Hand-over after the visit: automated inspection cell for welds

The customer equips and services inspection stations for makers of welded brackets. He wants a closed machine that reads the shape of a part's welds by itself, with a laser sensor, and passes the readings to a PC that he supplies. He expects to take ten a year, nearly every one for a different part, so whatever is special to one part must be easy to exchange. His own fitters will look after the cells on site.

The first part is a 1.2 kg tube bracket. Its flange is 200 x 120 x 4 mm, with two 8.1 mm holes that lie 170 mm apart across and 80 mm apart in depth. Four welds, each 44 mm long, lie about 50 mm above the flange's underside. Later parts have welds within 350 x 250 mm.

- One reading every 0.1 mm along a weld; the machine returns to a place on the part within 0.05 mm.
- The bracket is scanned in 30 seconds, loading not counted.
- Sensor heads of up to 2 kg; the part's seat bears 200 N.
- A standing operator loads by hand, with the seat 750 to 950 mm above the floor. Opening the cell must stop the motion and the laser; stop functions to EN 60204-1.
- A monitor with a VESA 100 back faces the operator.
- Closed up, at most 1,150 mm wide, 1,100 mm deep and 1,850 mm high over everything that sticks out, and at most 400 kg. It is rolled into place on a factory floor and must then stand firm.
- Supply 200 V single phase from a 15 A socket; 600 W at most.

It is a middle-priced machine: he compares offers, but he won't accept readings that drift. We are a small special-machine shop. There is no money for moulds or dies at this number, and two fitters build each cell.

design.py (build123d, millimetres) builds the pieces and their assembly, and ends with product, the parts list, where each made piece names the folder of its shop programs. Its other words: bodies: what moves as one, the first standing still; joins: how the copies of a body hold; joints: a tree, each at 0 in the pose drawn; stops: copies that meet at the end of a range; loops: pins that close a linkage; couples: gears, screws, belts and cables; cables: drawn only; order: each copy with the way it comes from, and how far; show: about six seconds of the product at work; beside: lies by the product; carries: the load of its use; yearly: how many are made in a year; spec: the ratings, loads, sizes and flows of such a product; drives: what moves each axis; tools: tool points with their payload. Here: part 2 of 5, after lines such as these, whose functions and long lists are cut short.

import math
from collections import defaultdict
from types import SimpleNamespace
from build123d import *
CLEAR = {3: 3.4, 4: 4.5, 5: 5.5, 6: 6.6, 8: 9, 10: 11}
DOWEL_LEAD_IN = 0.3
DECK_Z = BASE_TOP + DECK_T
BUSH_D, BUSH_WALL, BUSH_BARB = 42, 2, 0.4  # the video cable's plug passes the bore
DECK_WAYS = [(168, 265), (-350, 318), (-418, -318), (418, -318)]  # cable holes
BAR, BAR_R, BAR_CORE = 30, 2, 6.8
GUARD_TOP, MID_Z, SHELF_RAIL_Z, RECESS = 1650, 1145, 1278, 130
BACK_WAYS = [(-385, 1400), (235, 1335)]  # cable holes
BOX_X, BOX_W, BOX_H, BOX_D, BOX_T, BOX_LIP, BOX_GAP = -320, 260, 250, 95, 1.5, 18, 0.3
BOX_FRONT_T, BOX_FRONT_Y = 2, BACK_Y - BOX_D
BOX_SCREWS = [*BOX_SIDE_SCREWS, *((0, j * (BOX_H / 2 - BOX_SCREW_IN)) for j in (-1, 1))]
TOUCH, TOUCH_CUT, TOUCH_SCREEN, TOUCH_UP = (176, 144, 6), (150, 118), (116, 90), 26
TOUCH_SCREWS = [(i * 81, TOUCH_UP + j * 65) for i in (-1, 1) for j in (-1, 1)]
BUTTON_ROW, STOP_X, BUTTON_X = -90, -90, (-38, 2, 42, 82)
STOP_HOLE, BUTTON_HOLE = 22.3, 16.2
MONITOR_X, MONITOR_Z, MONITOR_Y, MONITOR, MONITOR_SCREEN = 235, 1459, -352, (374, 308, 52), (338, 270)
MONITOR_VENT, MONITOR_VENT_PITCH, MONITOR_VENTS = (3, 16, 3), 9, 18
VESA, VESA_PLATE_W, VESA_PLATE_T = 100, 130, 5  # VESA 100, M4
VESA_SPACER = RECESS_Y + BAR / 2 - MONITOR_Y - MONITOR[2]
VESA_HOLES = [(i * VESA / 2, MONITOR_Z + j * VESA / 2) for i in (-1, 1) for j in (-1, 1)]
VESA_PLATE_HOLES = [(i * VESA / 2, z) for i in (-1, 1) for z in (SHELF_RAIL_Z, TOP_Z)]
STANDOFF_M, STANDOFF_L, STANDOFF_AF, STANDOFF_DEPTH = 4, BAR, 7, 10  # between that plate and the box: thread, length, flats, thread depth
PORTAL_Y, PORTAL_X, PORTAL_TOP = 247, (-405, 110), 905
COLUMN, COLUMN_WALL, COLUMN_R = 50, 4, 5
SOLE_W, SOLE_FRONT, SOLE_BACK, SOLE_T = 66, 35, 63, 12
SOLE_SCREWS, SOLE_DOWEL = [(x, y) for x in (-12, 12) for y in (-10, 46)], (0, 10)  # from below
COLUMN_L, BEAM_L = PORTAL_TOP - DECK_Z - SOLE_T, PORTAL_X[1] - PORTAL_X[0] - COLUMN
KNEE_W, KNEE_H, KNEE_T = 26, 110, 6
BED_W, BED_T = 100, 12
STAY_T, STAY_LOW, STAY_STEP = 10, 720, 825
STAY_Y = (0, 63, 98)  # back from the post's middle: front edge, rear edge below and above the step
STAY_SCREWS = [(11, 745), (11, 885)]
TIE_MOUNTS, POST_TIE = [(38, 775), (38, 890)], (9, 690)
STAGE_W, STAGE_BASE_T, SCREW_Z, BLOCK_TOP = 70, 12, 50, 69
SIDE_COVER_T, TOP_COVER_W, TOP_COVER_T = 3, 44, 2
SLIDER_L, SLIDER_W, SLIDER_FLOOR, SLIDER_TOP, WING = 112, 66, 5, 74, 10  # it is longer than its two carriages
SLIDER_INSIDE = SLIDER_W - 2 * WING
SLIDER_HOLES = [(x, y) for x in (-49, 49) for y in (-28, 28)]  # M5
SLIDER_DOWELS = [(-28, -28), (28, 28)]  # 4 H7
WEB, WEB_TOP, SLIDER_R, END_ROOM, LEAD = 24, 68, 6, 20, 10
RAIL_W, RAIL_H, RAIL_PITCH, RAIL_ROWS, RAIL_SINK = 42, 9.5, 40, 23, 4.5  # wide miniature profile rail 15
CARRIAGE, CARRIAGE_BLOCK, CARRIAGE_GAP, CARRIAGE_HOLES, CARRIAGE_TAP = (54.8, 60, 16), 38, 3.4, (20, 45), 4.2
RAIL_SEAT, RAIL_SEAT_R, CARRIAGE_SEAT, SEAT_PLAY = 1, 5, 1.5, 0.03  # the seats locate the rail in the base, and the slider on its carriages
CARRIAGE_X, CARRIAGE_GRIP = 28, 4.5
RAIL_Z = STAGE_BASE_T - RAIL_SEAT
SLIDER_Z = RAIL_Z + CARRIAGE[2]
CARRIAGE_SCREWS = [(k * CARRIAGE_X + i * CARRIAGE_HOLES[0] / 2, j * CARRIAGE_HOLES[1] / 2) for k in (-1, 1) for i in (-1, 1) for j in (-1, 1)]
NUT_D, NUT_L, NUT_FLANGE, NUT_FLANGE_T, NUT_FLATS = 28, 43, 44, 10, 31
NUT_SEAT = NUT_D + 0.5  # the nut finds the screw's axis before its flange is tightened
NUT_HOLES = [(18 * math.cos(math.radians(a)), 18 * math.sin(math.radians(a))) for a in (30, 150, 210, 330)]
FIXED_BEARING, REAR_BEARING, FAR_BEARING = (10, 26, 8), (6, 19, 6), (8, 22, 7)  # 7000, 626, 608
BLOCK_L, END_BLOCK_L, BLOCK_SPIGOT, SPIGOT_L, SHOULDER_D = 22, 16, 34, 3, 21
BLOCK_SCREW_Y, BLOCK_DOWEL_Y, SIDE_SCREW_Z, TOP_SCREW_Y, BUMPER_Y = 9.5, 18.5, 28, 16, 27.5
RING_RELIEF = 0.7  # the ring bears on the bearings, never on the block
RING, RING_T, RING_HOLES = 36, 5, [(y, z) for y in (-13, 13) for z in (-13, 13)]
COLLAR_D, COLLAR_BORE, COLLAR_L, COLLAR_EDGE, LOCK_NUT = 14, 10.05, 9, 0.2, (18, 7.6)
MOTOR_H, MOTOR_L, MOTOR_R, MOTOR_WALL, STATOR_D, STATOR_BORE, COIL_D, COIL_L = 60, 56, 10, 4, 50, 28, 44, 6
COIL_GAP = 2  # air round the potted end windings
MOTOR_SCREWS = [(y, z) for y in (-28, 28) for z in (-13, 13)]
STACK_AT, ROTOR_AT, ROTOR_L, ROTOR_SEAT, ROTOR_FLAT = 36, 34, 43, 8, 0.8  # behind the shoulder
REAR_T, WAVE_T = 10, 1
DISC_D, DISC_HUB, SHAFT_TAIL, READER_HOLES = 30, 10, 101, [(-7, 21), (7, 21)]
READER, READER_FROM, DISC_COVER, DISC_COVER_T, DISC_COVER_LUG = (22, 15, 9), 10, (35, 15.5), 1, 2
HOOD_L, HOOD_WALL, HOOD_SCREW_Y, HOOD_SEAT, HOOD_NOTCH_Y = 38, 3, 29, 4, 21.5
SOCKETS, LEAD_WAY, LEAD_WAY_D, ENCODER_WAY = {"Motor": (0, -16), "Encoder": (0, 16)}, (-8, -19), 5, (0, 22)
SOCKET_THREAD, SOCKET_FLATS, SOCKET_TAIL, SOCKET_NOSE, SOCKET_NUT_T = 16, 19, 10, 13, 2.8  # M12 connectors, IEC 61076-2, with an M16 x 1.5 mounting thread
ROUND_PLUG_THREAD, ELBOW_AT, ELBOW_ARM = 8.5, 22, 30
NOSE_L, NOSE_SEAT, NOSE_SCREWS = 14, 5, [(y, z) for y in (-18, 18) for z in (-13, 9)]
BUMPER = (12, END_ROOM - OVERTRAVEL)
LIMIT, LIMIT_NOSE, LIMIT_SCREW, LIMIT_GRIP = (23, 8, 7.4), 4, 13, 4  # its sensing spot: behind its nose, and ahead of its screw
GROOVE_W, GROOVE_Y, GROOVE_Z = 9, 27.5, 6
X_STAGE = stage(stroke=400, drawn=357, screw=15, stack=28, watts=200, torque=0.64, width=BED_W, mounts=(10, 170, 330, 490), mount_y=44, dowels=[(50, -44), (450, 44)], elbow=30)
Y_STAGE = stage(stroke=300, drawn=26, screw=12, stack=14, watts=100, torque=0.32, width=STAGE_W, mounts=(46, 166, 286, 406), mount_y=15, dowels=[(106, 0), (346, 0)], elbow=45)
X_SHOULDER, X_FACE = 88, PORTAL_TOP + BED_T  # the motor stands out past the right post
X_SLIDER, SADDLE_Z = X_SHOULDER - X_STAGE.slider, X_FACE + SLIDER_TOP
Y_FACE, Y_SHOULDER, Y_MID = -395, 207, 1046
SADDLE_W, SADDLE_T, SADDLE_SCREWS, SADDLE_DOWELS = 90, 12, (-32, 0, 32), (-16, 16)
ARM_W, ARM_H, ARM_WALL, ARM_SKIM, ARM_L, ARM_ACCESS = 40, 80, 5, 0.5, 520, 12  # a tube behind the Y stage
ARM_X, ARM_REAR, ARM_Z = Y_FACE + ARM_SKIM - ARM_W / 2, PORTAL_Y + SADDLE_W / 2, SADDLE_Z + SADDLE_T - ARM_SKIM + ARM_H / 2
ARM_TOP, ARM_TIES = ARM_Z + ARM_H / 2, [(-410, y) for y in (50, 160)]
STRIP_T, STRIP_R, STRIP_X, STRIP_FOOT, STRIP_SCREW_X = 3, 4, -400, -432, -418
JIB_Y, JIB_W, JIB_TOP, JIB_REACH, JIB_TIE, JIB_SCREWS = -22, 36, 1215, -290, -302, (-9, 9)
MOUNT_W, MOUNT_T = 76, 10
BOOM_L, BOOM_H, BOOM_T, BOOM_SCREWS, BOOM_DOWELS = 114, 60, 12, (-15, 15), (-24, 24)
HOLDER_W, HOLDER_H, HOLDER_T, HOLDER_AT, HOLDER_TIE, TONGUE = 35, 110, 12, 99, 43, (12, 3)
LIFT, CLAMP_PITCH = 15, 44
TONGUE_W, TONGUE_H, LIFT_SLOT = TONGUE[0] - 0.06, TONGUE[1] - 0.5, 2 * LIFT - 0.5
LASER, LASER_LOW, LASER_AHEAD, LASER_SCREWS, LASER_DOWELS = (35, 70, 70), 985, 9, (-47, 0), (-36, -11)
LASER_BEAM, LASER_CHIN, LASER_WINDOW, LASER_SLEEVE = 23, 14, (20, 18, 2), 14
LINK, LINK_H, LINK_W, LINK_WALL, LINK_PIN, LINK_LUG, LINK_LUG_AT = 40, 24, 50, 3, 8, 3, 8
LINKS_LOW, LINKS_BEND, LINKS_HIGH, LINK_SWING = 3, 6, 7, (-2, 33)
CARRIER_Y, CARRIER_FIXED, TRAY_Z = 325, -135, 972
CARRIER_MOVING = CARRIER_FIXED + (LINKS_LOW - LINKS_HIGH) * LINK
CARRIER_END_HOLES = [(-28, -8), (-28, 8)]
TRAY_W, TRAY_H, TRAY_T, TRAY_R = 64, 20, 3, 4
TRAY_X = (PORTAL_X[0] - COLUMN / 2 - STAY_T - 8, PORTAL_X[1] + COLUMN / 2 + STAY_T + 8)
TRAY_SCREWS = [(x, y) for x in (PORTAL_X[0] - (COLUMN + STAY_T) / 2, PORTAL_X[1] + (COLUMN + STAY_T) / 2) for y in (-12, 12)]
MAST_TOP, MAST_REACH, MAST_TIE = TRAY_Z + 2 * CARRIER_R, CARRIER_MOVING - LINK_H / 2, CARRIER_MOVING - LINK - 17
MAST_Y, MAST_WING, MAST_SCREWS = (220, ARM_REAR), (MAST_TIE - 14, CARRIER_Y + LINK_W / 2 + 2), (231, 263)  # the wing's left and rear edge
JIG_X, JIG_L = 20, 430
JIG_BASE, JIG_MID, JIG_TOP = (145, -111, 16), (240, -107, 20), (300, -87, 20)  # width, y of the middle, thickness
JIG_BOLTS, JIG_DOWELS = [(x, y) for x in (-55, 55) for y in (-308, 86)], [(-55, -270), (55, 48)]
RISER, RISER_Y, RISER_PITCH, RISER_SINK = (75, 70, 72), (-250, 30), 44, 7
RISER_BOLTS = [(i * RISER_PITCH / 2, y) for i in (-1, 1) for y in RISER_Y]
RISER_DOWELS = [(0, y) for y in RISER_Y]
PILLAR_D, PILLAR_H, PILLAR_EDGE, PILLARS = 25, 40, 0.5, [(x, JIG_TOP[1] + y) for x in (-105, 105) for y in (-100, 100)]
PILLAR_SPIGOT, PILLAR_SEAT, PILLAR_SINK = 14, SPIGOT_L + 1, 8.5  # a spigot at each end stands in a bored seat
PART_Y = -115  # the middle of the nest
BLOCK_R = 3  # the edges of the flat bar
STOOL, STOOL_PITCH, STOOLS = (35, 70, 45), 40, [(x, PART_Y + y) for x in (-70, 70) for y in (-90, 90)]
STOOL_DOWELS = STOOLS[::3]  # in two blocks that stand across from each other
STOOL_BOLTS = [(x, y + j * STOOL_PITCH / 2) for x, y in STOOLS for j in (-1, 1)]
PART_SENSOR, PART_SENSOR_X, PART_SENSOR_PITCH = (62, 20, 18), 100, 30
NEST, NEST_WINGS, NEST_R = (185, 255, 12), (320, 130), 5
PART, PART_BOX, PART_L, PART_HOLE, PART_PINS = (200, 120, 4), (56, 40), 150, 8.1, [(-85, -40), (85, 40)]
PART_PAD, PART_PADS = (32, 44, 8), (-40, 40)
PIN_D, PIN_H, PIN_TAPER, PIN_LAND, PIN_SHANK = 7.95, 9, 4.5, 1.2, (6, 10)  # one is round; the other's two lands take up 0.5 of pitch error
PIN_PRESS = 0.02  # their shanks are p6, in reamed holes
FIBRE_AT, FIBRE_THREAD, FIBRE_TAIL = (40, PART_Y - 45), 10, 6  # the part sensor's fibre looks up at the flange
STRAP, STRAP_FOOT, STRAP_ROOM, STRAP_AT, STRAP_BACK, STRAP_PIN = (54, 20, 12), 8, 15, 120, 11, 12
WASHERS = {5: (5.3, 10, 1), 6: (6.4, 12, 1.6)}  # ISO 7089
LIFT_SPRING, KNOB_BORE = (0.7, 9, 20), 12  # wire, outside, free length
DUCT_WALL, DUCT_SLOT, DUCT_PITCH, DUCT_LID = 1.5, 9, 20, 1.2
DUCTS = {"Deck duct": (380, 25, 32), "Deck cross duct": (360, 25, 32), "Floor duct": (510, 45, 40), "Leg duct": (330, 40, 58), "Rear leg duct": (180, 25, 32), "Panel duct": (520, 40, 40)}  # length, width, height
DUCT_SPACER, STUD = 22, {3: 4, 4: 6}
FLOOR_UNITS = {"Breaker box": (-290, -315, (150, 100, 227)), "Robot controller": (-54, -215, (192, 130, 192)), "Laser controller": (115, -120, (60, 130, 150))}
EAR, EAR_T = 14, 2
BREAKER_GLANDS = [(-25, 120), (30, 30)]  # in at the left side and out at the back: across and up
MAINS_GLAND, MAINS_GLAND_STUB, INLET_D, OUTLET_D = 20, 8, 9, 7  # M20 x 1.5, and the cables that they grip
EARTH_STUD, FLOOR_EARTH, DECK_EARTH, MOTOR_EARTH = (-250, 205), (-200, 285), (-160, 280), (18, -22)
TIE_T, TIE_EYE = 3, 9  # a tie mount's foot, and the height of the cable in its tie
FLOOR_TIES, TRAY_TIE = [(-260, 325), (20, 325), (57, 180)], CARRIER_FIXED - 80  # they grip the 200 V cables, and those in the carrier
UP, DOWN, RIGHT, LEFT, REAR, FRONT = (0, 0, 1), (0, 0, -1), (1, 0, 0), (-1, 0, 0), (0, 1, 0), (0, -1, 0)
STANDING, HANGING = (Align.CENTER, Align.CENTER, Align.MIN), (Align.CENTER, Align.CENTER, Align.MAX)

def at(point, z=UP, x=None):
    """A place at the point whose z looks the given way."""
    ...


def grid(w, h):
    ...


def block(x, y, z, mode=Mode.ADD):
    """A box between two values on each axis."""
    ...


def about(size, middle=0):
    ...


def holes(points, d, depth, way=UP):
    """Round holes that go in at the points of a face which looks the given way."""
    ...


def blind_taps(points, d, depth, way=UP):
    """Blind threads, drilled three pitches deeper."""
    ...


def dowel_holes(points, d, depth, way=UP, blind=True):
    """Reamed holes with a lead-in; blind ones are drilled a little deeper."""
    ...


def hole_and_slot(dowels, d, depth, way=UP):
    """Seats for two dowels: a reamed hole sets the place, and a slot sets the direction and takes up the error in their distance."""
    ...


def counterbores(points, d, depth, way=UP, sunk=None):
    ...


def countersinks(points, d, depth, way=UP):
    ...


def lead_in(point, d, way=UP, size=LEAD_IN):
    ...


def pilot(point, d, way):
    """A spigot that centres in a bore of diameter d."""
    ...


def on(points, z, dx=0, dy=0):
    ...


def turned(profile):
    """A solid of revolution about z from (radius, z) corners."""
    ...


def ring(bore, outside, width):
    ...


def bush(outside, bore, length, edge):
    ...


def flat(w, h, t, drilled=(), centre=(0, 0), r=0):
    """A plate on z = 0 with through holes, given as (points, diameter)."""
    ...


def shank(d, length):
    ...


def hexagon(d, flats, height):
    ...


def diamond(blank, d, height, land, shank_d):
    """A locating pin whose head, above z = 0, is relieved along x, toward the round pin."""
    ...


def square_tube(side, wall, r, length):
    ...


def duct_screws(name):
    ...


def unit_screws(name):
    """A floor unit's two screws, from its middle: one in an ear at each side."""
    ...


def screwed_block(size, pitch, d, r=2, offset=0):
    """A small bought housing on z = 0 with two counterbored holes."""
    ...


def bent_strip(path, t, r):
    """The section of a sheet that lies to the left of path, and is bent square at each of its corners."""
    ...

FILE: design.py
def make_panel_front():
    with BuildPart() as front:
        add(flat(BOX_W, BOX_H, BOX_FRONT_T, [(BOX_SCREWS, CLEAR[3]), (TOUCH_SCREWS, CLEAR[3]), ([(STOP_X, BUTTON_ROW)], STOP_HOLE), ([(x, BUTTON_ROW) for x in BUTTON_X], BUTTON_HOLE)], r=3))
        block(about(TOUCH_CUT[0]), about(TOUCH_CUT[1], TOUCH_UP), (0, BOX_FRONT_T), Mode.SUBTRACT)
    return front.part


def make_touch_panel():
    with BuildPart() as panel:
        add(flat(*TOUCH, centre=(0, TOUCH_UP), r=4))
        chamfer(panel.edges().group_by(Axis.Z)[-1], 1.5)
        block(about(TOUCH_CUT[0] - 1), about(TOUCH_CUT[1] - 1, TOUCH_UP), (-45, 0))
        block(about(TOUCH_SCREEN[0]), about(TOUCH_SCREEN[1], TOUCH_UP + 4), (TOUCH[2] - 3, TOUCH[2]), Mode.SUBTRACT)
        holes(on(TOUCH_SCREWS, 0), 3, 5, DOWN)
    return panel.part


def make_touch_screen():
    return flat(*TOUCH_SCREEN, 1, centre=(0, TOUCH_UP + 4))


def make_stop_body():
    return turned([(0, -20), (11, -20), (11, 1), (14.5, 1), (14.5, 12), (7, 12), (7, 18), (0, 18)])


def make_stop_head():
    return turned([(0, 18), (15, 18), (15.5, 20), (15.5, 29), (13, 32), (0, 33.5)])


def make_stop_plate():
    return ring(STOP_HOLE, 60, 1)


def make_stop_nut():
    return ring(22, 29, 6)


def make_stop_contacts():
    with BuildPart() as contacts:
        Box(28, 38, 32, align=HANGING)
        holes([(0, 0, 0)], 22, 6)
        holes(on(grid(12, 26), -32), 6, 3, DOWN)
    return contacts.part


def make_button_body():
    with BuildPart() as button:
        Box(24, 20, 7, align=STANDING)
        Cylinder(8, 28, align=HANGING)
    return button.part


def make_button_lens():
    return flat(20, 16, 4, r=1.5)


def make_button_nut():
    return hexagon(16, 19, 2.5)


def make_monitor():
    """Its face lies on z = 0 and its y is up."""
    w, h, d = MONITOR
    with BuildPart() as monitor:
        with BuildSketch():
            RectangleRounded(w, h, 4)
        extrude(amount=-20)
        with BuildSketch(Plane.XY.offset(-20)):
            RectangleRounded(w - 40, h - 60, 12)
        with BuildSketch(Plane.XY.offset(-d)):
            RectangleRounded(w - 90, h - 110, 12)
        loft()
        block(about(MONITOR_SCREEN[0] + 2.4), about(MONITOR_SCREEN[1] + 2.4, 3), (-4, 0), Mode.SUBTRACT)
        holes([(w / 2 - 22 - 17 * k, 10 - h / 2, 0) for k in range(5)], 7, 0.6)  # keys
        flank = 25, d - 20  # each side of the back slopes in by so much, over this depth
        with Locations(*[at((i * (w - 40 - flank[0]) / 2, 0, flank[1] / 2 - d), Vector(i * flank[1], 0, -flank[0]).normalized(), REAR) for i in (-1, 1)]):
            with GridLocations(MONITOR_VENT_PITCH, 1, MONITOR_VENTS, 1):
                Box(*MONITOR_VENT, mode=Mode.SUBTRACT)
        holes(on(grid(VESA, VESA), -d), 4, 12, DOWN)
    return monitor.part


def make_monitor_screen():
    return flat(*MONITOR_SCREEN, 1, centre=(0, 3))


def make_monitor_plate():
    low, high = SHELF_RAIL_Z - BAR / 2 + 2, GUARD_TOP - 2
    with BuildPart() as plate:
        add(flat(VESA_PLATE_W, high - low, VESA_PLATE_T, [(VESA_HOLES, CLEAR[4]), (VESA_PLATE_HOLES, CLEAR[5])], (0, (low + high) / 2), 4))
        holes([(BACK_WAYS[1][0] - MONITOR_X, BACK_WAYS[1][1], VESA_PLATE_T)], BUSH_D, VESA_PLATE_T)
    return plate.part


def make_monitor_spacer():
    return make_spacer(4, VESA_SPACER)


def make_box_spacer():
    up = (Align.CENTER, Align.CENTER, Align.MIN)
    with BuildPart() as standoff:
        Cylinder(0.59 * STANDOFF_AF, STANDOFF_L, align=up)
        chamfer(standoff.edges().filter_by(GeomType.CIRCLE), 0.08 * STANDOFF_AF)  # turned ends, which cut the hexagon's corners
        with BuildSketch():
            RegularPolygon(STANDOFF_AF / 2, 6, major_radius=False, rotation=30)
        extrude(amount=STANDOFF_L, mode=Mode.INTERSECT)
        with Locations((0, 0, 0), (0, 0, STANDOFF_L - STANDOFF_DEPTH)):
            Cylinder(STANDOFF_M / 2, STANDOFF_DEPTH, align=up, mode=Mode.SUBTRACT)  # threads, at their major diameter
    return standoff.part


# ================================================================ portal
def make_portal_post():
    with BuildPart() as post:
        add(square_tube(COLUMN, COLUMN_WALL, COLUMN_R, COLUMN_L))
        holes([(COLUMN / 2, y, z - DECK_Z - SOLE_T) for y, z in (*STAY_SCREWS, POST_TIE)], 4, COLUMN, RIGHT)  # M4 in both walls, so that it serves either side
    return post.part


def make_portal_beam():
    return square_tube(COLUMN, COLUMN_WALL, COLUMN_R, BEAM_L)


def make_portal_foot():
    with BuildPart() as foot:
        add(flat(SOLE_W, SOLE_FRONT + SOLE_BACK, SOLE_T, [(SOLE_SCREWS, 10)], (0, (SOLE_BACK - SOLE_FRONT) / 2), 3))
        dowel_holes(on([SOLE_DOWEL], 0), 8, SOLE_T, DOWN, False)
    return foot.part


def make_portal_knee():
    with BuildPart() as knee:
        with BuildSketch():
            Polygon((0, 0), (0, -KNEE_H), (KNEE_W - 20, -KNEE_H), (KNEE_W, 20 - KNEE_H), (KNEE_W, 0), align=None)
        extrude(amount=KNEE_T)
    return knee.part


BED_X = (PORTAL_X[0] - COLUMN / 2, PORTAL_X[1] + COLUMN / 2)
BED_TAPS, BED_DOWELS = ([(X_SHOULDER - x, -y) for x, y in points] for points in (X_STAGE.mounts, X_STAGE.dowels))  # M6, and 6 H7


def make_portal_bed():
    with BuildPart() as bed:
        add(flat(BED_X[1] - BED_X[0], BED_W, BED_T, [(BED_TAPS, 6)], (sum(BED_X) / 2, 0), 3))
        dowel_holes(on(BED_DOWELS, BED_T), 6, BED_T, UP, False)
    return bed.part


def make_tray_stay():
    """Its x runs back from the post's middle and its y is the height."""
    front, low, high = STAY_Y
    top, shoulder = TRAY_Z - TRAY_T, PORTAL_TOP + BED_T
    with BuildPart() as stay:
        with BuildSketch() as outline:
            Polygon((front, STAY_LOW), (low, STAY_LOW), (low, STAY_STEP), (high, STAY_STEP), (high, top), (BED_W / 2 + 6, top), (BED_W / 2 + 6, shoulder), (front, shoulder), align=None)
            fillet(outline.vertices(), 6)
        extrude(amount=STAY_T)
        holes(on(STAY_SCREWS, STAY_T), CLEAR[4], STAY_T)
        holes(on(TIE_MOUNTS, STAY_T), 4, STAY_T)
        blind_taps([(CARRIER_Y - PORTAL_Y + y, top, STAY_T / 2) for _, y in TRAY_SCREWS[:2]], 4, 11, REAR)
    return stay.part


def make_tie_mount():
    """A saddle with its cable tie closed; the cables run along y."""
    with BuildPart() as mount:
        Box(22, 22, TIE_T, align=STANDING)
        with Locations((0, 8, 0)):
            Box(26, 4, 17, align=STANDING)
        block(about(23), (5, 11), (TIE_T, 15.5), Mode.SUBTRACT)
        holes([(0, 0, TIE_T)], CLEAR[4], TIE_T)
    return mount.part


def make_tray():
    """A channel along x whose floor's top lies on z = 0."""
    w = TRAY_W / 2
    section = bent_strip([(-w, TRAY_H - TRAY_T), (-w, -TRAY_T), (w, -TRAY_T), (w, TRAY_H - TRAY_T)], TRAY_T, TRAY_R)
    with BuildPart() as tray:
        extrude(Plane.YZ.offset(TRAY_X[0]) * section, amount=TRAY_X[1] - TRAY_X[0], dir=RIGHT)
        countersinks(on(TRAY_SCREWS, 0), 4, TRAY_T)
        holes([*on(CARRIER_END_HOLES, 0, CARRIER_FIXED), (TRAY_TIE, 0, 0)], CLEAR[4], TRAY_T)
        holes([(DECK_WAYS[1][0], 0, 0)], BUSH_D, TRAY_T)
    return tray.part


def link_end(pins):
    """The half of a carrier link round one pivot: inner cheeks with pins and stop lugs, or outer cheeks with holes and windows. The link lies toward +x."""
    outside, reach = LINK_W / 2 - LINK_WALL * pins, LINK_H / 2 + 0.2
    with BuildPart() as half:
        with BuildSketch(Plane.XZ):
            Circle(LINK_H / 2)
            Rectangle(reach, LINK_H, align=(Align.MIN, Align.CENTER))
        extrude(amount=outside - 0.1 * pins, both=True)
        block((reach, LINK / 2), about(LINK_W), about(LINK_H))
        block((-LINK_H, reach), about(2 * (outside - LINK_WALL)), about(LINK_H), Mode.SUBTRACT)
        with BuildSketch(Plane.XZ):
            Circle(LINK_PIN / 2 - 0.05 * pins)
            if pins:
                with Locations((LINK_LUG_AT, 0)):
                    Circle(LINK_LUG / 2 - 0.02)
            else:
                with BuildLine(mode=Mode.PRIVATE):
                    window = CenterArc((0, 0), LINK_LUG_AT, 180 - LINK_SWING[1], LINK_SWING[1] - LINK_SWING[0])
                SlotArc(window, LINK_LUG)
        extrude(amount=LINK_W / 2, both=True, mode=Mode.ADD if pins else Mode.SUBTRACT)
        block((-LINK_H, LINK / 2 - 5), about(LINK_W - 4 * LINK_WALL), about(LINK_H), Mode.SUBTRACT)
        block((0, LINK / 2), about(LINK_W - 4 * LINK_WALL), about(LINK_H - 5), Mode.SUBTRACT)
    return half.part


def make_carrier_link():
    with BuildPart() as link:
        add(link_end(False))
        with Locations(Location((LINK, 0, 0), (0, 0, 180))):
            add(link_end(True))
    return link.part


def carrier_end(pins):
    """An end bracket: its pivot is the origin, its floor lies toward -x."""
    with BuildPart() as end:
        with Locations(Rot(0, 180, 0)):
            add(link_end(pins))
        block((-LINK, -LINK / 2), about(LINK_W), (-LINK_H / 2, 2.5 - LINK_H / 2))
        holes(on(CARRIER_END_HOLES, 2.5 - LINK_H / 2), CLEAR[4], 2.5)
    return end.part


def make_carrier_fixed_end():
    return carrier_end(True)


def make_carrier_moving_end():
    return carrier_end(False)


def arm_strip(top, reach, across, screws):
    """A strip whose foot is screwed on the arm, and whose head reaches to the right; it is drawn where it stands."""
    foot = ARM_TOP + STRIP_T
    section = bent_strip([(reach, top), (STRIP_X, top), (STRIP_X, foot), (STRIP_FOOT, foot)], STRIP_T, STRIP_R)
    with BuildPart() as strip:
        extrude(Plane.XZ.offset(-across[0]) * section, amount=across[1] - across[0], dir=REAR)
        holes([(STRIP_SCREW_X, y, foot) for y in screws], CLEAR[5], STRIP_T)
    return strip.part


MAST_HOLES = [(CARRIER_MOVING + x, CARRIER_Y + y) for x, y in CARRIER_END_HOLES] + [(MAST_TIE, CARRIER_Y)]
JIB_FEET = [JIB_Y + y for y in JIB_SCREWS]


def make_carrier_mast():
    """Its wing carries the carrier's moving end, and the clamp for the cables that leave it."""
    with BuildPart() as mast:
        add(arm_strip(MAST_TOP, MAST_REACH, MAST_Y, MAST_SCREWS))
        block((MAST_WING[0], MAST_REACH), (MAST_Y[1], MAST_WING[1]), (MAST_TOP - STRIP_T, MAST_TOP))
        holes(on(MAST_HOLES, MAST_TOP), CLEAR[4], STRIP_T)
    return mast.part


def make_cable_jib():
    with BuildPart() as jib:
        add(arm_strip(JIB_TOP, JIB_REACH, about(JIB_W, JIB_Y), JIB_FEET))
        holes([(JIB_TIE, JIB_Y, JIB_TOP)], CLEAR[4], STRIP_T)
    return jib.part


# ================================================================ stages
def round_screw(x, points):
    """Points about the screw's axis, on the face across it at x."""
    return [(x, y, SCREW_Z + z) for y, z in points]


def stage_base(s, mount_hole):
    ends = (-BLOCK_L, s.span + END_BLOCK_L)
    with BuildPart() as base:
        block(ends, about(s.width), (0, STAGE_BASE_T))
        with BuildSketch(Plane.XY.offset(RAIL_Z)):
            with Locations((s.span / 2, 0)):
                RectangleRounded(s.span, RAIL_W + SEAT_PLAY, RAIL_SEAT_R)  # the rail's seat
        extrude(amount=RAIL_SEAT, mode=Mode.SUBTRACT)
        for j in (-1, 1):
            block(ends, about(GROOVE_W, j * GROOVE_Y), (GROOVE_Z, STAGE_BASE_T), Mode.SUBTRACT)
        holes(on(s.rail_holes, RAIL_Z), 4, RAIL_Z)
        holes(on(s.limits, GROOVE_Z), 3, GROOVE_Z)
        holes(on(s.mounts, STAGE_BASE_T), mount_hole, STAGE_BASE_T)
        dowel_holes(on(s.dowels, 0), 6, STAGE_BASE_T, DOWN, False)
        dowel_holes([(x, j * BLOCK_DOWEL_Y, 0) for x in s.blocks for j in (-1, 1)], 4, STAGE_BASE_T, DOWN, False)
        counterbores([(x, j * BLOCK_SCREW_Y, 0) for x in s.blocks for j in (-1, 1)], 5, STAGE_BASE_T, DOWN, 6)
    return base.part


def make_x_base():
    return stage_base(X_STAGE, CLEAR[6])


def make_y_base():
    return stage_base(Y_STAGE, 6)


def side_cover(s):
    return flat(BLOCK_L + s.span + END_BLOCK_L, BLOCK_TOP - s.skirt, SIDE_COVER_T, [([(x, SIDE_SCREW_Z) for x in s.blocks], CLEAR[4])], ((s.span + END_BLOCK_L - BLOCK_L) / 2, (BLOCK_TOP + s.skirt) / 2), 1)


def top_cover(s):
    return flat(BLOCK_L + s.span + END_BLOCK_L, TOP_COVER_W, TOP_COVER_T, [([(x, j * TOP_SCREW_Y) for x in s.blocks for j in (-1, 1)], CLEAR[3])], ((s.span + END_BLOCK_L - BLOCK_L) / 2, 0), 1)


def make_x_side_cover():
    return side_cover(X_STAGE)


def make_y_side_cover():
    return side_cover(Y_STAGE)


def make_x_top_cover():
    return top_cover(X_STAGE)


def make_y_top_cover():
    return top_cover(Y_STAGE)


def support_block(length, inward):
    """A block from x = 0 that stands on the stage's base, carries the covers and has bumpers on its inward face."""
    middle = -inward[0] * length / 2
    with BuildPart() as support:
        block((0, 2 * middle), about(STAGE_W), (STAGE_BASE_T, BLOCK_TOP))
        blind_taps([(middle, j * BLOCK_SCREW_Y, STAGE_BASE_T) for j in (-1, 1)], 5, 12, DOWN)
        dowel_holes([(middle, j * BLOCK_DOWEL_Y, STAGE_BASE_T) for j in (-1, 1)], 4, 8, DOWN)
        for j in (-1, 1):
            blind_taps([(middle, j * STAGE_W / 2, SIDE_SCREW_Z)], 4, 7, (0, j, 0))
        blind_taps([(middle, j * TOP_SCREW_Y, BLOCK_TOP) for j in (-1, 1)], 3, 5)
        blind_taps(round_screw(0, [(j * BUMPER_Y, 0) for j in (-1, 1)]), 4, 8, inward)
    return support.part


def make_bearing_block():
    axis = round_screw(0, [(0, 0)])
    with BuildPart() as part:
        add(support_block(BLOCK_L, RIGHT))
        pilot((-BLOCK_L, 0, SCREW_Z), BLOCK_SPIGOT, LEFT)  # for the motor housing
        holes(axis, SHOULDER_D, BLOCK_L + SPIGOT_L, RIGHT)
        holes(axis, FIXED_BEARING[1], 2 * FIXED_BEARING[2], RIGHT)
        block((-RING_RELIEF, 0), about(RING + 2), (STAGE_BASE_T, BLOCK_TOP), Mode.SUBTRACT)
        lead_in((-RING_RELIEF, 0, SCREW_Z), FIXED_BEARING[1], RIGHT)
        blind_taps(round_screw(-RING_RELIEF, RING_HOLES), 3, 6, RIGHT)
        blind_taps(round_screw(-BLOCK_L, MOTOR_SCREWS), 4, 11, LEFT)
    return part.part


def make_end_block():
    with BuildPart() as part:
        add(support_block(END_BLOCK_L, LEFT))
        holes([(END_BLOCK_L, 0, SCREW_Z)], FAR_BEARING[1], END_BLOCK_L, RIGHT)
        lead_in((END_BLOCK_L, 0, SCREW_Z), FAR_BEARING[1], RIGHT)
        blind_taps(round_screw(END_BLOCK_L, NOSE_SCREWS), 3, 6, RIGHT)
    return part.part


def make_slider():
    floor = SLIDER_Z + SLIDER_FLOOR
    with BuildPart() as slider:
        block(about(SLIDER_L), about(SLIDER_W), (SLIDER_Z - CARRIAGE_SEAT, SLIDER_TOP))
        block(about(SLIDER_L), about(CARRIAGE[1] + SEAT_PLAY), (0, SLIDER_Z), Mode.SUBTRACT)  # the carriages' seat
        block(about(SLIDER_L), about(SLIDER_INSIDE), (WEB_TOP, SLIDER_TOP), Mode.SUBTRACT)  # the top cover passes between the wings
        for way in (-1, 1):
            with BuildSketch(Plane.YZ.offset(way * WEB / 2)):
                with Locations((0, floor)):
                    RectangleRounded(SLIDER_INSIDE, SLIDER_TOP, SLIDER_R, align=(Align.CENTER, Align.MIN))
            extrude(amount=way * SLIDER_L / 2, mode=Mode.SUBTRACT)
        holes([(WEB / 2, 0, SCREW_Z)], NUT_SEAT, WEB, RIGHT)
        lead_in((WEB / 2, 0, SCREW_Z), NUT_SEAT, RIGHT)
        blind_taps(round_screw(WEB / 2, NUT_HOLES), 4, 12, RIGHT)
        counterbores(on(CARRIAGE_SCREWS, SLIDER_TOP), 4, SLIDER_TOP - SLIDER_Z, UP, SLIDER_TOP - SLIDER_Z - CARRIAGE_GRIP)  # down the wings, past the nut
        blind_taps(on(SLIDER_HOLES, SLIDER_TOP), 5, 12)
        dowel_holes(on(SLIDER_DOWELS, SLIDER_TOP), 4, 10)
    return slider.part


def rail_bar(length, play=0):
    w, waist, h = RAIL_W / 2 + play, RAIL_W / 2 - 1.2 + play, RAIL_H
    half = [(w, 0), (w, 0.45 * h), (waist, 0.58 * h), (waist, 0.68 * h), (w, 0.8 * h), (w, h + play)]
    with BuildPart() as bar:
        with BuildSketch(Plane.YZ):
            Polygon(*half, *((-y, z) for y, z in reversed(half)), align=None)
        extrude(amount=length / 2, both=True)
    return bar.part


def make_rail(s):
    with BuildPart() as rail:
        add(rail_bar(s.rail))
        counterbores(on(s.rail_holes, RAIL_H, -s.span / 2), 4, RAIL_H, UP, RAIL_SINK)
    return rail.part


def make_carriage():
    length, w, top = CARRIAGE
    with BuildPart() as carriage:
        block(about(CARRIAGE_BLOCK), about(w), (CARRIAGE_GAP, top))
        block(about(length), about(w - 1), (CARRIAGE_GAP, top - 0.6))  # end caps with wipers and oil felts
        add(rail_bar(length, 0.05), mode=Mode.SUBTRACT)
        holes(on(grid(*CARRIAGE_HOLES), top), 4, CARRIAGE_TAP)
    return carriage.part


# The turning parts are drawn along z, which points away from the motor.
def make_ball_screw(s):
    """Screw and motor shaft in one piece, as bought with machined ends."""
    far, seat = s.span + 3 + FAR_BEARING[2], ROTOR_AT + ROTOR_L - 0.5
    steps = [(REAR_BEARING[0], -SHAFT_TAIL, -seat), (ROTOR_SEAT, -seat, -ROTOR_AT), (FIXED_BEARING[0], -ROTOR_AT, 0), (COLLAR_D, 0, 3), (s.screw, 3, s.span),
             (11, s.span, s.span + 3), (FAR_BEARING[0], s.span + 3, far), (7.6, far, far + 0.9), (FAR_BEARING[0], far + 0.9, far + 3)]
    with BuildPart() as screw:
        add(turned([(0, -SHAFT_TAIL), *((d / 2, z) for d, *ends in steps for z in ends), (0, far + 3)]))
        circles = screw.edges().filter_by(GeomType.CIRCLE).sort_by(Axis.Z)
        chamfer([circles[0], circles[-1]], 0.5)
        block((ROTOR_SEAT / 2 - ROTOR_FLAT, ROTOR_SEAT), about(ROTOR_SEAT), (-seat, -ROTOR_AT), Mode.SUBTRACT)
    return screw.part


def make_ball_nut(s):
    with BuildPart() as nut:
        with BuildSketch():
            Circle(NUT_FLANGE / 2)
            Rectangle(NUT_FLANGE, NUT_FLATS, mode=Mode.INTERSECT)
        extrude(amount=NUT_FLANGE_T)
        Cylinder(NUT_D / 2 - 0.01, NUT_L - NUT_FLANGE_T, align=HANGING)
        Hole(s.screw / 2)
        holes(on(NUT_HOLES, NUT_FLANGE_T), CLEAR[4], NUT_FLANGE_T)
    return nut.part


def make_pressing_ring():
    return flat(RING, RING, RING_T, [([(0, 0)], SHOULDER_D), (RING_HOLES, CLEAR[3])], r=4)


def make_collar():
    return bush(COLLAR_D, COLLAR_BORE, COLLAR_L, COLLAR_EDGE)


def make_lock_nut():
    with BuildPart() as nut:
        add(ring(FIXED_BEARING[0], *LOCK_NUT))
        with PolarLocations(LOCK_NUT[0] / 2, 4):
            Box(3, 3, LOCK_NUT[1], align=STANDING, mode=Mode.SUBTRACT)
    return nut.part

def make_stator(s):
    bore, coil, d = STATOR_BORE / 2, COIL_D / 2, STATOR_D / 2 - 0.02
    return turned([(bore + 1, COIL_L), (coil, COIL_L), (coil, 0), (d, 0), (d, -s.stack), (coil, -s.stack), (coil, -s.stack - COIL_L), (bore + 1, -s.stack - COIL_L), (bore + 1, -s.stack), (bore, -s.stack), (bore, 0), (bore + 1, 0)])


def make_rotor(s):
    hub, magnets, start = COLLAR_D / 2, STATOR_BORE / 2 - 0.5, ROTOR_AT - STACK_AT
    with BuildPart() as rotor:
        add(turned([(0, 0), (hub, 0), (hub, start), (magnets, start), (magnets, start - s.stack), (hub, start - s.stack), (hub, 2 - ROTOR_L), (5, 2 - ROTOR_L), (5, -ROTOR_L), (0, -ROTOR_L)]))
        with BuildSketch():
            Circle(ROTOR_SEAT / 2)
            with Locations((ROTOR_SEAT - ROTOR_FLAT, 0)):
                Rectangle(ROTOR_SEAT, ROTOR_SEAT, mode=Mode.SUBTRACT)
        extrude(amount=-ROTOR_L, mode=Mode.SUBTRACT)
    return rotor.part


# Housing, rear plate and hood are drawn along z too, but toward the motor's end; their y is the stage's z.
def make_motor_housing():
    top = [(0, 0, MOTOR_L)]
    with BuildPart() as housing:
        add(flat(STAGE_W, MOTOR_H, MOTOR_L, [([(0, 0)], BLOCK_SPIGOT), (MOTOR_SCREWS, CLEAR[4])], r=MOTOR_R))
        holes(top, COIL_D + 2 * COIL_GAP, MOTOR_L - MOTOR_WALL)
        holes(top, STATOR_D, MOTOR_L + BLOCK_L - STACK_AT)
        lead_in(top[0], STATOR_D)
        lead_in((0, 0, 0), BLOCK_SPIGOT, DOWN)
    return housing.part


REAR_SEAT = ROTOR_AT + ROTOR_L + REAR_BEARING[2] + WAVE_T - (BLOCK_L + MOTOR_L - SPIGOT_L)


def make_rear_plate():
    with BuildPart() as plate:
        add(flat(STAGE_W, MOTOR_H, REAR_T, [(MOTOR_SCREWS, CLEAR[4]), ([(j * HOOD_SCREW_Y, 0) for j in (-1, 1)], 3)], r=MOTOR_R))
        pilot((0, 0, 0), STATOR_D, DOWN)
        holes([(0, 0, REAR_T)], 14, REAR_T + SPIGOT_L)
        holes(on([LEAD_WAY], REAR_T), LEAD_WAY_D, REAR_T + SPIGOT_L)  # for the stator's sleeved leads, outside the encoder's cover
        holes([(0, 0, -SPIGOT_L)], REAR_BEARING[1], REAR_SEAT, DOWN)
        lead_in((0, 0, -SPIGOT_L), REAR_BEARING[1], DOWN)
        blind_taps(on(READER_HOLES, REAR_T), 3, 6)
        blind_taps(on([MOTOR_EARTH], REAR_T), 4, 6)
    return plate.part


def make_wave_washer():
    return ring(15.3, 18.6, WAVE_T)  # at its fitted height and without its waves


def make_circlip():
    with BuildPart() as clip:
        add(ring(7.6, 11, 0.8))
        block((0, 6), about(1.5), (0, 0.8), Mode.SUBTRACT)
    return clip.part


def make_encoder_disc():
    bore = REAR_BEARING[0] / 2
    return turned([(bore, 0), (4.5, 0), (4.5, DISC_HUB - 1), (DISC_D / 2, DISC_HUB - 1), (DISC_D / 2, DISC_HUB), (bore, DISC_HUB)])


READER_BOX = about(READER[0]), (READER_FROM, READER_FROM + READER[1])


def make_encoder_reader():
    with BuildPart() as reader:
        block(*READER_BOX, (0, READER[2]))
        block(READER_BOX[0], (READER_FROM, DISC_D / 2 + 1), (3, 6), Mode.SUBTRACT)  # the disc runs in this gap
        holes(on(READER_HOLES, READER[2]), CLEAR[3], READER[2])
    return reader.part


def make_encoder_cover():
    """It shuts the disc and its nut off from the leads; the reader's screws hold its lug."""
    (d, h), top = DISC_COVER, READER[2] + DISC_COVER_LUG
    with BuildPart() as cover:
        Cylinder(d / 2, h, align=STANDING)
        block(*READER_BOX, (0, top))
        Cylinder(d / 2 - DISC_COVER_T, h - DISC_COVER_T, align=STANDING, mode=Mode.SUBTRACT)
        block(*READER_BOX, (0, READER[2]), Mode.SUBTRACT)
        holes(on([*READER_HOLES, ENCODER_WAY], top), CLEAR[3], DISC_COVER_LUG)
    return cover.part


def make_motor_hood():
    screws = [(j * HOOD_SCREW_Y, 0) for j in (-1, 1)]
    with BuildPart() as hood:
        add(flat(STAGE_W, MOTOR_H, HOOD_L, r=MOTOR_R))
        fillet(hood.edges().group_by(Axis.Z)[-1], 3)
        with BuildSketch():
            RectangleRounded(STAGE_W - 2 * HOOD_WALL + 1, MOTOR_H - 2 * HOOD_WALL + 1, MOTOR_R - HOOD_WALL)
            with Locations(*screws):
                Circle(5.5, mode=Mode.SUBTRACT)
        extrude(amount=HOOD_L - HOOD_WALL, mode=Mode.SUBTRACT)
        holes(on(screws, HOOD_L), 3.8, HOOD_L)
        holes(on(screws, HOOD_L), 6.6, HOOD_L - HOOD_SEAT)
        holes(on(SOCKETS.values(), HOOD_L), SOCKET_THREAD + 0.5, HOOD_WALL)
        for j in (-1, 1):
            block(about(4, j * HOOD_NOTCH_Y), (-MOTOR_H / 2, HOOD_WALL - MOTOR_H / 2), (0, 9), Mode.SUBTRACT)  # for a limit switch's lead
    return hood.part


def make_round_socket():
    with BuildPart() as socket:
        add(turned([(0, -SOCKET_TAIL), (SOCKET_THREAD / 2, -SOCKET_TAIL), (SOCKET_THREAD / 2, 0), (6, 0), (6, SOCKET_NOSE), (0, SOCKET_NOSE)]))
        add(hexagon(12, SOCKET_FLATS, 4))
        holes([(0, 0, SOCKET_NOSE)], 8.7, ROUND_PLUG_THREAD)
        block((3.5, 4.5), about(0.9), (SOCKET_NOSE - ROUND_PLUG_THREAD, SOCKET_NOSE))  # key
    return socket.part


def make_socket_nut():
    return hexagon(SOCKET_THREAD, SOCKET_FLATS, SOCKET_NUT_T)


def make_angled_plug():
    """Its cable leaves along +x."""
    with BuildPart() as plug:
        add(turned([(6, 0), (7.5, 0), (7.5, ELBOW_AT + 7.5), (0, ELBOW_AT + 7.5), (0, ROUND_PLUG_THREAD), (6, ROUND_PLUG_THREAD)]))
        with Locations(at((0, 0, ELBOW_AT), RIGHT)):
            add(turned([(0, 0), (7, 0), (7, ELBOW_ARM - 10), (4.5, ELBOW_ARM), (0, ELBOW_ARM)]))
    return plug.part


def make_end_cap():
    """Its y is the stage's z, measured from the screw."""
    height = BLOCK_TOP + TOP_COVER_T
    with BuildPart() as cap:
        add(flat(STAGE_W + 2 * SIDE_COVER_T, height, NOSE_L, centre=(0, height / 2 - SCREW_Z), r=5))
        fillet(cap.edges().group_by(Axis.Z)[-1], 4)
        with BuildSketch():
            with Locations((0, height / 2 - SCREW_Z)):
                RectangleRounded(STAGE_W, height - 2 * SIDE_COVER_T, 3)
            with Locations(*NOSE_SCREWS):
                Circle(5.5, mode=Mode.SUBTRACT)
        extrude(amount=NOSE_L - 3, mode=Mode.SUBTRACT)
        holes(on(NOSE_SCREWS, NOSE_L), 3.8, NOSE_L)
        holes(on(NOSE_SCREWS, NOSE_L), 6.6, NOSE_L - NOSE_SEAT)
    return cap.part


def make_bumper():
    return turned([*shank(4, 6), (2, 0), (BUMPER[0] / 2, 0), (BUMPER[0] / 2 - 1, BUMPER[1]), (0, BUMPER[1])])


def make_limit_switch():
    """Its origin is its screw; its nose points along +x."""
    with BuildPart() as switch:
        with Locations((LIMIT_SCREW + LIMIT_NOSE - LIMIT[0] / 2, 0, 0)):
            Box(*LIMIT, align=STANDING)
        counterbores([(0, 0, LIMIT[2])], 3, LIMIT[2], UP, LIMIT[2] - LIMIT_GRIP)
    return switch.part


# ================================================================ XY bracket and sensor head
ARM_FOOT_SCREWS, ARM_FOOT_DOWELS = ([(ARM_X, PORTAL_Y + y) for y in row] for row in (SADDLE_SCREWS, SADDLE_DOWELS))
ARM_FACE_SCREWS, ARM_FACE_DOWELS = ([(Y_SHOULDER - x, Y_MID - y) for x, y in points] for points in (Y_STAGE.mounts, Y_STAGE.dowels))  # the cell's y and z
ARM_FRAME = at((ARM_X, ARM_REAR, ARM_Z), FRONT)


def make_saddle():
    """It reaches out to the left of the X slider, and carries the arm there."""
    with BuildPart() as saddle:
        block((ARM_X - X_SLIDER - ARM_W / 2, SLIDER_L / 2), about(SADDLE_W), (0, SADDLE_T))
        dowel_holes(on(SLIDER_DOWELS, 0), 4, SADDLE_T, DOWN, False)
        counterbores(on(SLIDER_HOLES, SADDLE_T), 5, SADDLE_T, UP, 6)
        holes(on(ARM_FOOT_SCREWS, SADDLE_T, -X_SLIDER, -PORTAL_Y), 6, SADDLE_T)
        dowel_holes(on(ARM_FOOT_DOWELS, SADDLE_T, -X_SLIDER, -PORTAL_Y), 6, SADDLE_T, UP, False)
    return saddle.part


def in_arm(x, y, z):
    """A point of the cell in the arm's own frame."""
    return x - ARM_X, z - ARM_Z, ARM_REAR - y


def make_arm():
    """The tube that carries the Y stage along its whole length. Its x is the cell's, its y is up, and its z runs to the front."""
    foot, left = SADDLE_Z + SADDLE_T, ARM_X - ARM_W / 2
    with BuildPart() as arm:
        with BuildSketch():
            with Locations((-ARM_SKIM / 2, ARM_SKIM / 2)):
                Rectangle(ARM_W - ARM_SKIM, ARM_H - ARM_SKIM)  # its face and its foot are milled flat
            Rectangle(ARM_W - 2 * ARM_WALL, ARM_H - 2 * ARM_WALL, mode=Mode.SUBTRACT)
        extrude(amount=ARM_L)
        holes([in_arm(Y_FACE, *p) for p in ARM_FACE_SCREWS], CLEAR[6], ARM_WALL, RIGHT)
        holes([in_arm(left, *p) for p in ARM_FACE_SCREWS], ARM_ACCESS, ARM_WALL, LEFT)
        hole_and_slot([in_arm(Y_FACE, *p) for p in ARM_FACE_DOWELS], 6, ARM_WALL, RIGHT)
        holes([in_arm(*p, foot) for p in ARM_FOOT_SCREWS], CLEAR[6], ARM_WALL, FRONT)
        holes([in_arm(*p, ARM_TOP) for p in ARM_FOOT_SCREWS], ARM_ACCESS, ARM_WALL, REAR)
        hole_and_slot([in_arm(*p, foot) for p in ARM_FOOT_DOWELS], 6, ARM_WALL, FRONT)
        holes([in_arm(STRIP_SCREW_X, y, ARM_TOP) for y in (*MAST_SCREWS, *JIB_FEET)], 5, ARM_WALL, REAR)
        holes([in_arm(*p, ARM_TOP) for p in ARM_TIES], 4, ARM_WALL, REAR)
    return arm.part


def make_sensor_mount():
    with BuildPart() as mount:
        add(flat(SLIDER_L, MOUNT_W, MOUNT_T, [(SLIDER_HOLES, CLEAR[5])], r=3))
        dowel_holes(on([*SLIDER_DOWELS, *((0, y) for y in BOOM_DOWELS)], 0), 4, MOUNT_T, DOWN, False)
        counterbores([(0, y, 0) for y in BOOM_SCREWS], 5, MOUNT_T, DOWN)
    return mount.part


def make_sensor_boom():
    """Its x runs out from the mount, its y is up, and its z looks to the front."""
    with BuildPart() as boom:
        block((0, BOOM_L), about(BOOM_H), (0, BOOM_T))
        block(about(TONGUE[0], HOLDER_AT), about(BOOM_H), (BOOM_T - TONGUE[1], BOOM_T), Mode.SUBTRACT)
        holes([(HOLDER_AT, j * CLAMP_PITCH / 2, BOOM_T) for j in (-1, 1)], 5, BOOM_T)
        blind_taps([(0, y, BOOM_T / 2) for y in BOOM_SCREWS], 5, 14, LEFT)
        dowel_holes([(0, y, BOOM_T / 2) for y in BOOM_DOWELS], 4, 9, LEFT)
    return boom.part


def make_sensor_holder():
    with BuildPart() as holder:
        block(about(HOLDER_W), about(HOLDER_H), (0, HOLDER_T))
        block(about(TONGUE_W), about(HOLDER_H), (-TONGUE_H, 0))
        with BuildSketch(Plane.XY.offset(HOLDER_T)):
            with Locations(*[(0, j * CLAMP_PITCH / 2) for j in (-1, 1)]):
                SlotCenterToCenter(LIFT_SLOT, CLEAR[5], rotation=90)
        extrude(amount=-HOLDER_T - TONGUE[1], mode=Mode.SUBTRACT)
        blind_taps([(HOLDER_W / 2, y, HOLDER_T / 2) for y in (*LASER_SCREWS, HOLDER_TIE)], 4, 10, RIGHT)
        dowel_holes([(HOLDER_W / 2, y, HOLDER_T / 2) for y in LASER_DOWELS], 4, 9, RIGHT)
    return holder.part


LASER_WINDOWS = [at((LASER[0] / 2, LASER_BEAM, 0), DOWN), at((LASER[0] / 2, 0.75 * LASER[1], -LASER_CHIN / 2), Vector(0, -LASER_CHIN, -LASER[1] / 2).normalized(), RIGHT)]  # laser, camera


def make_laser_head():
    """Its origin is the lower front corner of its mounting face."""
    w, d, h = LASER
    with BuildPart() as head:
        with BuildSketch(Plane.YZ):
            Polygon((0, 0), (d / 2, 0), (d, -LASER_CHIN), (d, h - 12), (d - 12, h), (0, h), align=None)
        extrude(amount=w)
        fillet(head.edges().filter_by(Axis.X), 2)
        with Locations(*LASER_WINDOWS):
            Box(*LASER_WINDOW, align=HANGING, mode=Mode.SUBTRACT)
        counterbores([(w, LASER_AHEAD, Y_MID + z - LASER_LOW) for z in LASER_SCREWS], 4, w, RIGHT, 8)
        holes([(0, LASER_AHEAD, Y_MID + z - LASER_LOW) for z in LASER_DOWELS], 4, 9, LEFT)
        with Locations((TIE_EYE, LASER_AHEAD, h)):
            Cone(6, 4, LASER_SLEEVE, align=STANDING)  # the cable's sleeve
    return head.part


def make_laser_window():
    w, h, deep = LASER_WINDOW
    with BuildPart() as window:
        block(about(w), about(h), (-deep, -0.5))
    return window.part


# ================================================================ fixture
def jig_plate(size, drilled):
    w, y, t = size
    with BuildPart() as plate:
        with BuildSketch() as outline:
            with Locations((0, y)):
                Rectangle(w, JIG_L)
            chamfer(outline.vertices(), 4)
        extrude(amount=t)
        for points, d in drilled:
            holes(on(points, t), d, t)
    return plate.part


def pillar_seats(z, way):
    holes(on(PILLARS, z), PILLAR_SPIGOT, PILLAR_SEAT, way)
    for point in on(PILLARS, z):
        lead_in(point, PILLAR_SPIGOT, way)


def make_fixture_base():
    with BuildPart() as plate:
        add(jig_plate(JIG_BASE, [(JIG_BOLTS, CLEAR[8]), (RISER_BOLTS, 8)]))
        hole_and_slot(on(JIG_DOWELS, 0), 8, JIG_BASE[2], DOWN)
        dowel_holes(on(RISER_DOWELS, 0), 8, JIG_BASE[2], DOWN, False)
    return plate.part


def make_fixture_middle():
    with BuildPart() as plate:
        add(jig_plate(JIG_MID, [(PILLARS, 8)]))
        counterbores(on(RISER_BOLTS, JIG_MID[2]), 8, JIG_MID[2], UP, RISER_SINK)
        dowel_holes(on(RISER_DOWELS, 0), 8, JIG_MID[2], DOWN, False)
        pillar_seats(JIG_MID[2], UP)
    return plate.part


def make_fixture_top():
    _, y, t = JIG_TOP
    with BuildPart() as plate:
        add(jig_plate(JIG_TOP, [(STOOL_BOLTS, 8)]))
        counterbores(on(PILLARS, t), 8, t, UP, PILLAR_SINK)
        pillar_seats(0, DOWN)
        dowel_holes(on(STOOL_DOWELS, t), 8, t, UP, False)
        blind_taps([(PART_SENSOR_X + i * PART_SENSOR_PITCH / 2, y - JIG_L / 2, t / 2) for i in (-1, 1)], 4, 9, FRONT)
    return plate.part


def fixture_block(size, bolts):
    """A block between two plates; one reamed hole through its middle takes a dowel at each end."""
    with BuildPart() as spacer:
        add(flat(*size, [(bolts, CLEAR[8])], r=BLOCK_R))
        dowel_holes([(0, 0, size[2])], 8, size[2], UP, False)
        lead_in((0, 0, 0), 8, DOWN, DOWEL_LEAD_IN)
    return spacer.part


def make_riser():
    return fixture_block(RISER, [(i * RISER_PITCH / 2, 0) for i in (-1, 1)])


def make_pillar():
    with BuildPart() as pillar:
        add(bush(PILLAR_D, CLEAR[8], PILLAR_H, PILLAR_EDGE))
        pilot((0, 0, 0), PILLAR_SPIGOT, DOWN)
        pilot((0, 0, PILLAR_H), PILLAR_SPIGOT, UP)
        Hole(CLEAR[8] / 2)
    return pillar.part


def make_nest_block():
    return fixture_block(STOOL, [(0, j * STOOL_PITCH / 2) for j in (-1, 1)])


NEST_PINS = [(x, PART_Y + y) for x, y in PART_PINS]
STRAP_STUDS, STRAP_PINS = ([(i * x, PART_Y) for i in (-1, 1)] for x in (STRAP_AT, STRAP_AT + STRAP_PIN))


def make_nest():
    with BuildPart() as nest:
        with BuildSketch() as outline:
            with Locations((0, PART_Y)):
                Rectangle(*NEST[:2])
                Rectangle(*NEST_WINGS)
            fillet(outline.vertices(), NEST_R)
        extrude(amount=NEST[2])
        for points, d in ((STOOL_BOLTS, CLEAR[8]), ([FIBRE_AT], 4), (STRAP_STUDS, 6)):
            holes(on(points, NEST[2]), d, NEST[2])
        hole_and_slot(on(STOOL_DOWELS, 0), 8, NEST[2], DOWN)
        for points, d in ((NEST_PINS, PIN_SHANK[0]), (STRAP_PINS, 6)):
            dowel_holes(on(points, NEST[2]), d, NEST[2], UP, False)
    return nest.part


def make_round_pin():
    r, d = PIN_D / 2, PIN_SHANK[0] + PIN_PRESS
    return turned([*shank(d, PIN_SHANK[1]), (d / 2, 0), (r, 0), (r, PIN_H - PIN_TAPER), (r / 2, PIN_H), (0, PIN_H)])


def make_diamond_pin():
    return diamond(make_round_pin(), PIN_D, PIN_H, PIN_LAND, PIN_SHANK[0])


def make_clamp_strap():
    """Its origin is its stud. Its nose, toward -x, presses the part; its heel stands on the nest."""
    length, w, t = STRAP
    with BuildPart() as strap:
        block(about(length), about(w), (STRAP_ROOM, STRAP_ROOM + t))
        block((-length / 2, STRAP_FOOT - length / 2), about(w), (PART[2], STRAP_ROOM))
        block((length / 2 - STRAP_FOOT, length / 2), about(w), (0, STRAP_ROOM))
        with BuildSketch(Plane.XY.offset(STRAP_ROOM)):
            with Locations(((STRAP_PIN - STRAP_BACK) / 2, 0)):
                SlotCenterToCenter(STRAP_BACK + STRAP_PIN, CLEAR[6])
        extrude(amount=t, mode=Mode.SUBTRACT)
    return strap.part


def make_lift_spring():
    wire, outside, _free = LIFT_SPRING
    return ring(outside - 2 * wire, outside, STRAP_ROOM - WASHERS[6][2])


def make_star_knob():
    with BuildPart() as knob:
        add(turned([(0, KNOB_BORE), (3, KNOB_BORE), (3, 0), (6, 0), (6, 10), (16, 13), (16, 19), (14, 21), (0, 21)]))
        with PolarLocations(19, 7):
            Cylinder(6, 21, align=STANDING, mode=Mode.SUBTRACT)
    return knob.part


def make_workpiece():
    """Two pads, each fillet-welded along both edges, across a box section on a flange."""
    wide, long, thick = PART_PAD
    top = PART[2] + PART_BOX[1]
    with BuildPart() as part:
        add(flat(*PART, [(PART_PINS, PART_HOLE)], r=8))
        with BuildSketch(Plane.YZ):
            with Locations((0, top - PART_BOX[1] / 2)):
                RectangleRounded(*PART_BOX, 4)
                RectangleRounded(PART_BOX[0] - 5, PART_BOX[1] - 5, 1.5, mode=Mode.SUBTRACT)
        extrude(amount=PART_L / 2, both=True)
        with BuildSketch(Plane.XZ):
            with Locations(*[(x, top) for x in PART_PADS]):
                Trapezoid(wide + 2 * thick, thick, 45, align=(Align.CENTER, Align.MIN))  # a pad between its two welds
        extrude(amount=long / 2, both=True)
    return part.part


def make_fibre_head():
    with BuildPart() as head:
        add(turned([*shank(4, FIBRE_THREAD), (2, FIBRE_TAIL), (0, FIBRE_TAIL)]))
        add(hexagon(4, 7, 2.4))
    return head.part


def make_part_sensor():
    return screwed_block((PART_SENSOR[0], PART_SENSOR[2], PART_SENSOR[1]), PART_SENSOR_PITCH, 4, 4)


# ================================================================ controls and ducts
def make_duct(name):
    """Slotted wiring duct along x, open toward +z, with a groove for its lid."""
    length, w, h = DUCTS[name]
    with BuildPart() as duct:
        block(about(length), about(w), (0, h))
        block(about(length), about(w - 2 * DUCT_WALL), (DUCT_WALL, h), Mode.SUBTRACT)
        with Locations((0, -w / 2, h - 4), (0, w / 2, h - 4)):
            Box(length, 1.2, 2, mode=Mode.SUBTRACT)
        with Locations((0, 0, 8)):
            with GridLocations(DUCT_PITCH, 1, int(length // DUCT_PITCH) - 1, 1):
                Box(DUCT_SLOT, w, h - 17, align=STANDING, mode=Mode.SUBTRACT)
        holes(on(duct_screws(name), DUCT_WALL), CLEAR[4], DUCT_WALL)
    return duct.part


def make_duct_lid(name):
    length, w, h = DUCTS[name]
    half = [(w / 2 + DUCT_LID, h + DUCT_LID), (w / 2 + DUCT_LID, h - 4.9), (w / 2, h - 4.9), (w / 2 - 0.5, h - 3.6), (w / 2 - 0.5, h - 3), (w / 2, h - 3), (w / 2, h)]
    with BuildPart() as lid:
        with BuildSketch(Plane.YZ):
            Polygon(*((-y, z) for y, z in half), *reversed(half), align=None)
        extrude(amount=length / 2, both=True)
    return lid.part


def make_spacer(d, length):
    """Hexagon spacer with a stud below and a tapped hole above."""
    with BuildPart() as spacer:
        with BuildSketch():
            RegularPolygon(d / 2 + 1.4, 6, major_radius=False)
        extrude(amount=length)
        Cylinder(d / 2, STUD[d], align=HANGING)
        holes([(0, 0, length)], d, 8)
    return spacer.part


def floor_unit(name):
    w, d, h = FLOOR_UNITS[name][2]
    with BuildPart() as unit:
        Box(w, d, h, align=STANDING)
        fillet(unit.edges().filter_by(Axis.Y).group_by(Axis.Z)[-1], 3)
        with Locations(*on(unit_screws(name), 0)):
            Box(EAR, 20, EAR_T, align=STANDING)
        holes(on(unit_screws(name), EAR_T), CLEAR[4], EAR_T)
    return unit.part


def breaker_ports():
    """The places of the inlet's and the outlet's gland on the breaker box."""
    (w, d, _h), (inlet, outlet) = FLOOR_UNITS["Breaker box"][2], BREAKER_GLANDS
    return at((-w / 2, *inlet), LEFT), at((outlet[0], d / 2, outlet[1]), REAR)


def make_breaker_box():
    _w, d, h = FLOOR_UNITS["Breaker box"][2]
    with BuildPart() as box:
        add(floor_unit("Breaker box"))
        block(about(56, 8), (-d / 2, 8 - d / 2), about(50, 0.57 * h), Mode.SUBTRACT)  # window for the handle
        with Locations(*breaker_ports()):
            Cylinder(MAINS_GLAND / 2, MAINS_GLAND_STUB + 2, align=HANGING, mode=Mode.SUBTRACT)
    return box.part


def make_mains_gland(cable_d):
    bore, r = cable_d / 2, MAINS_GLAND / 2
    with BuildPart() as gland:
        add(turned([(bore, -MAINS_GLAND_STUB), (r, -MAINS_GLAND_STUB), (r, 6), (r + 2, 6), (r + 2, 14), (r - 2, 19), (bore, 19)]))
        add(hexagon(cable_d, 24, 4))
    return gland.part


def make_breaker_handle():
    return flat(12, 14, 20, r=2)
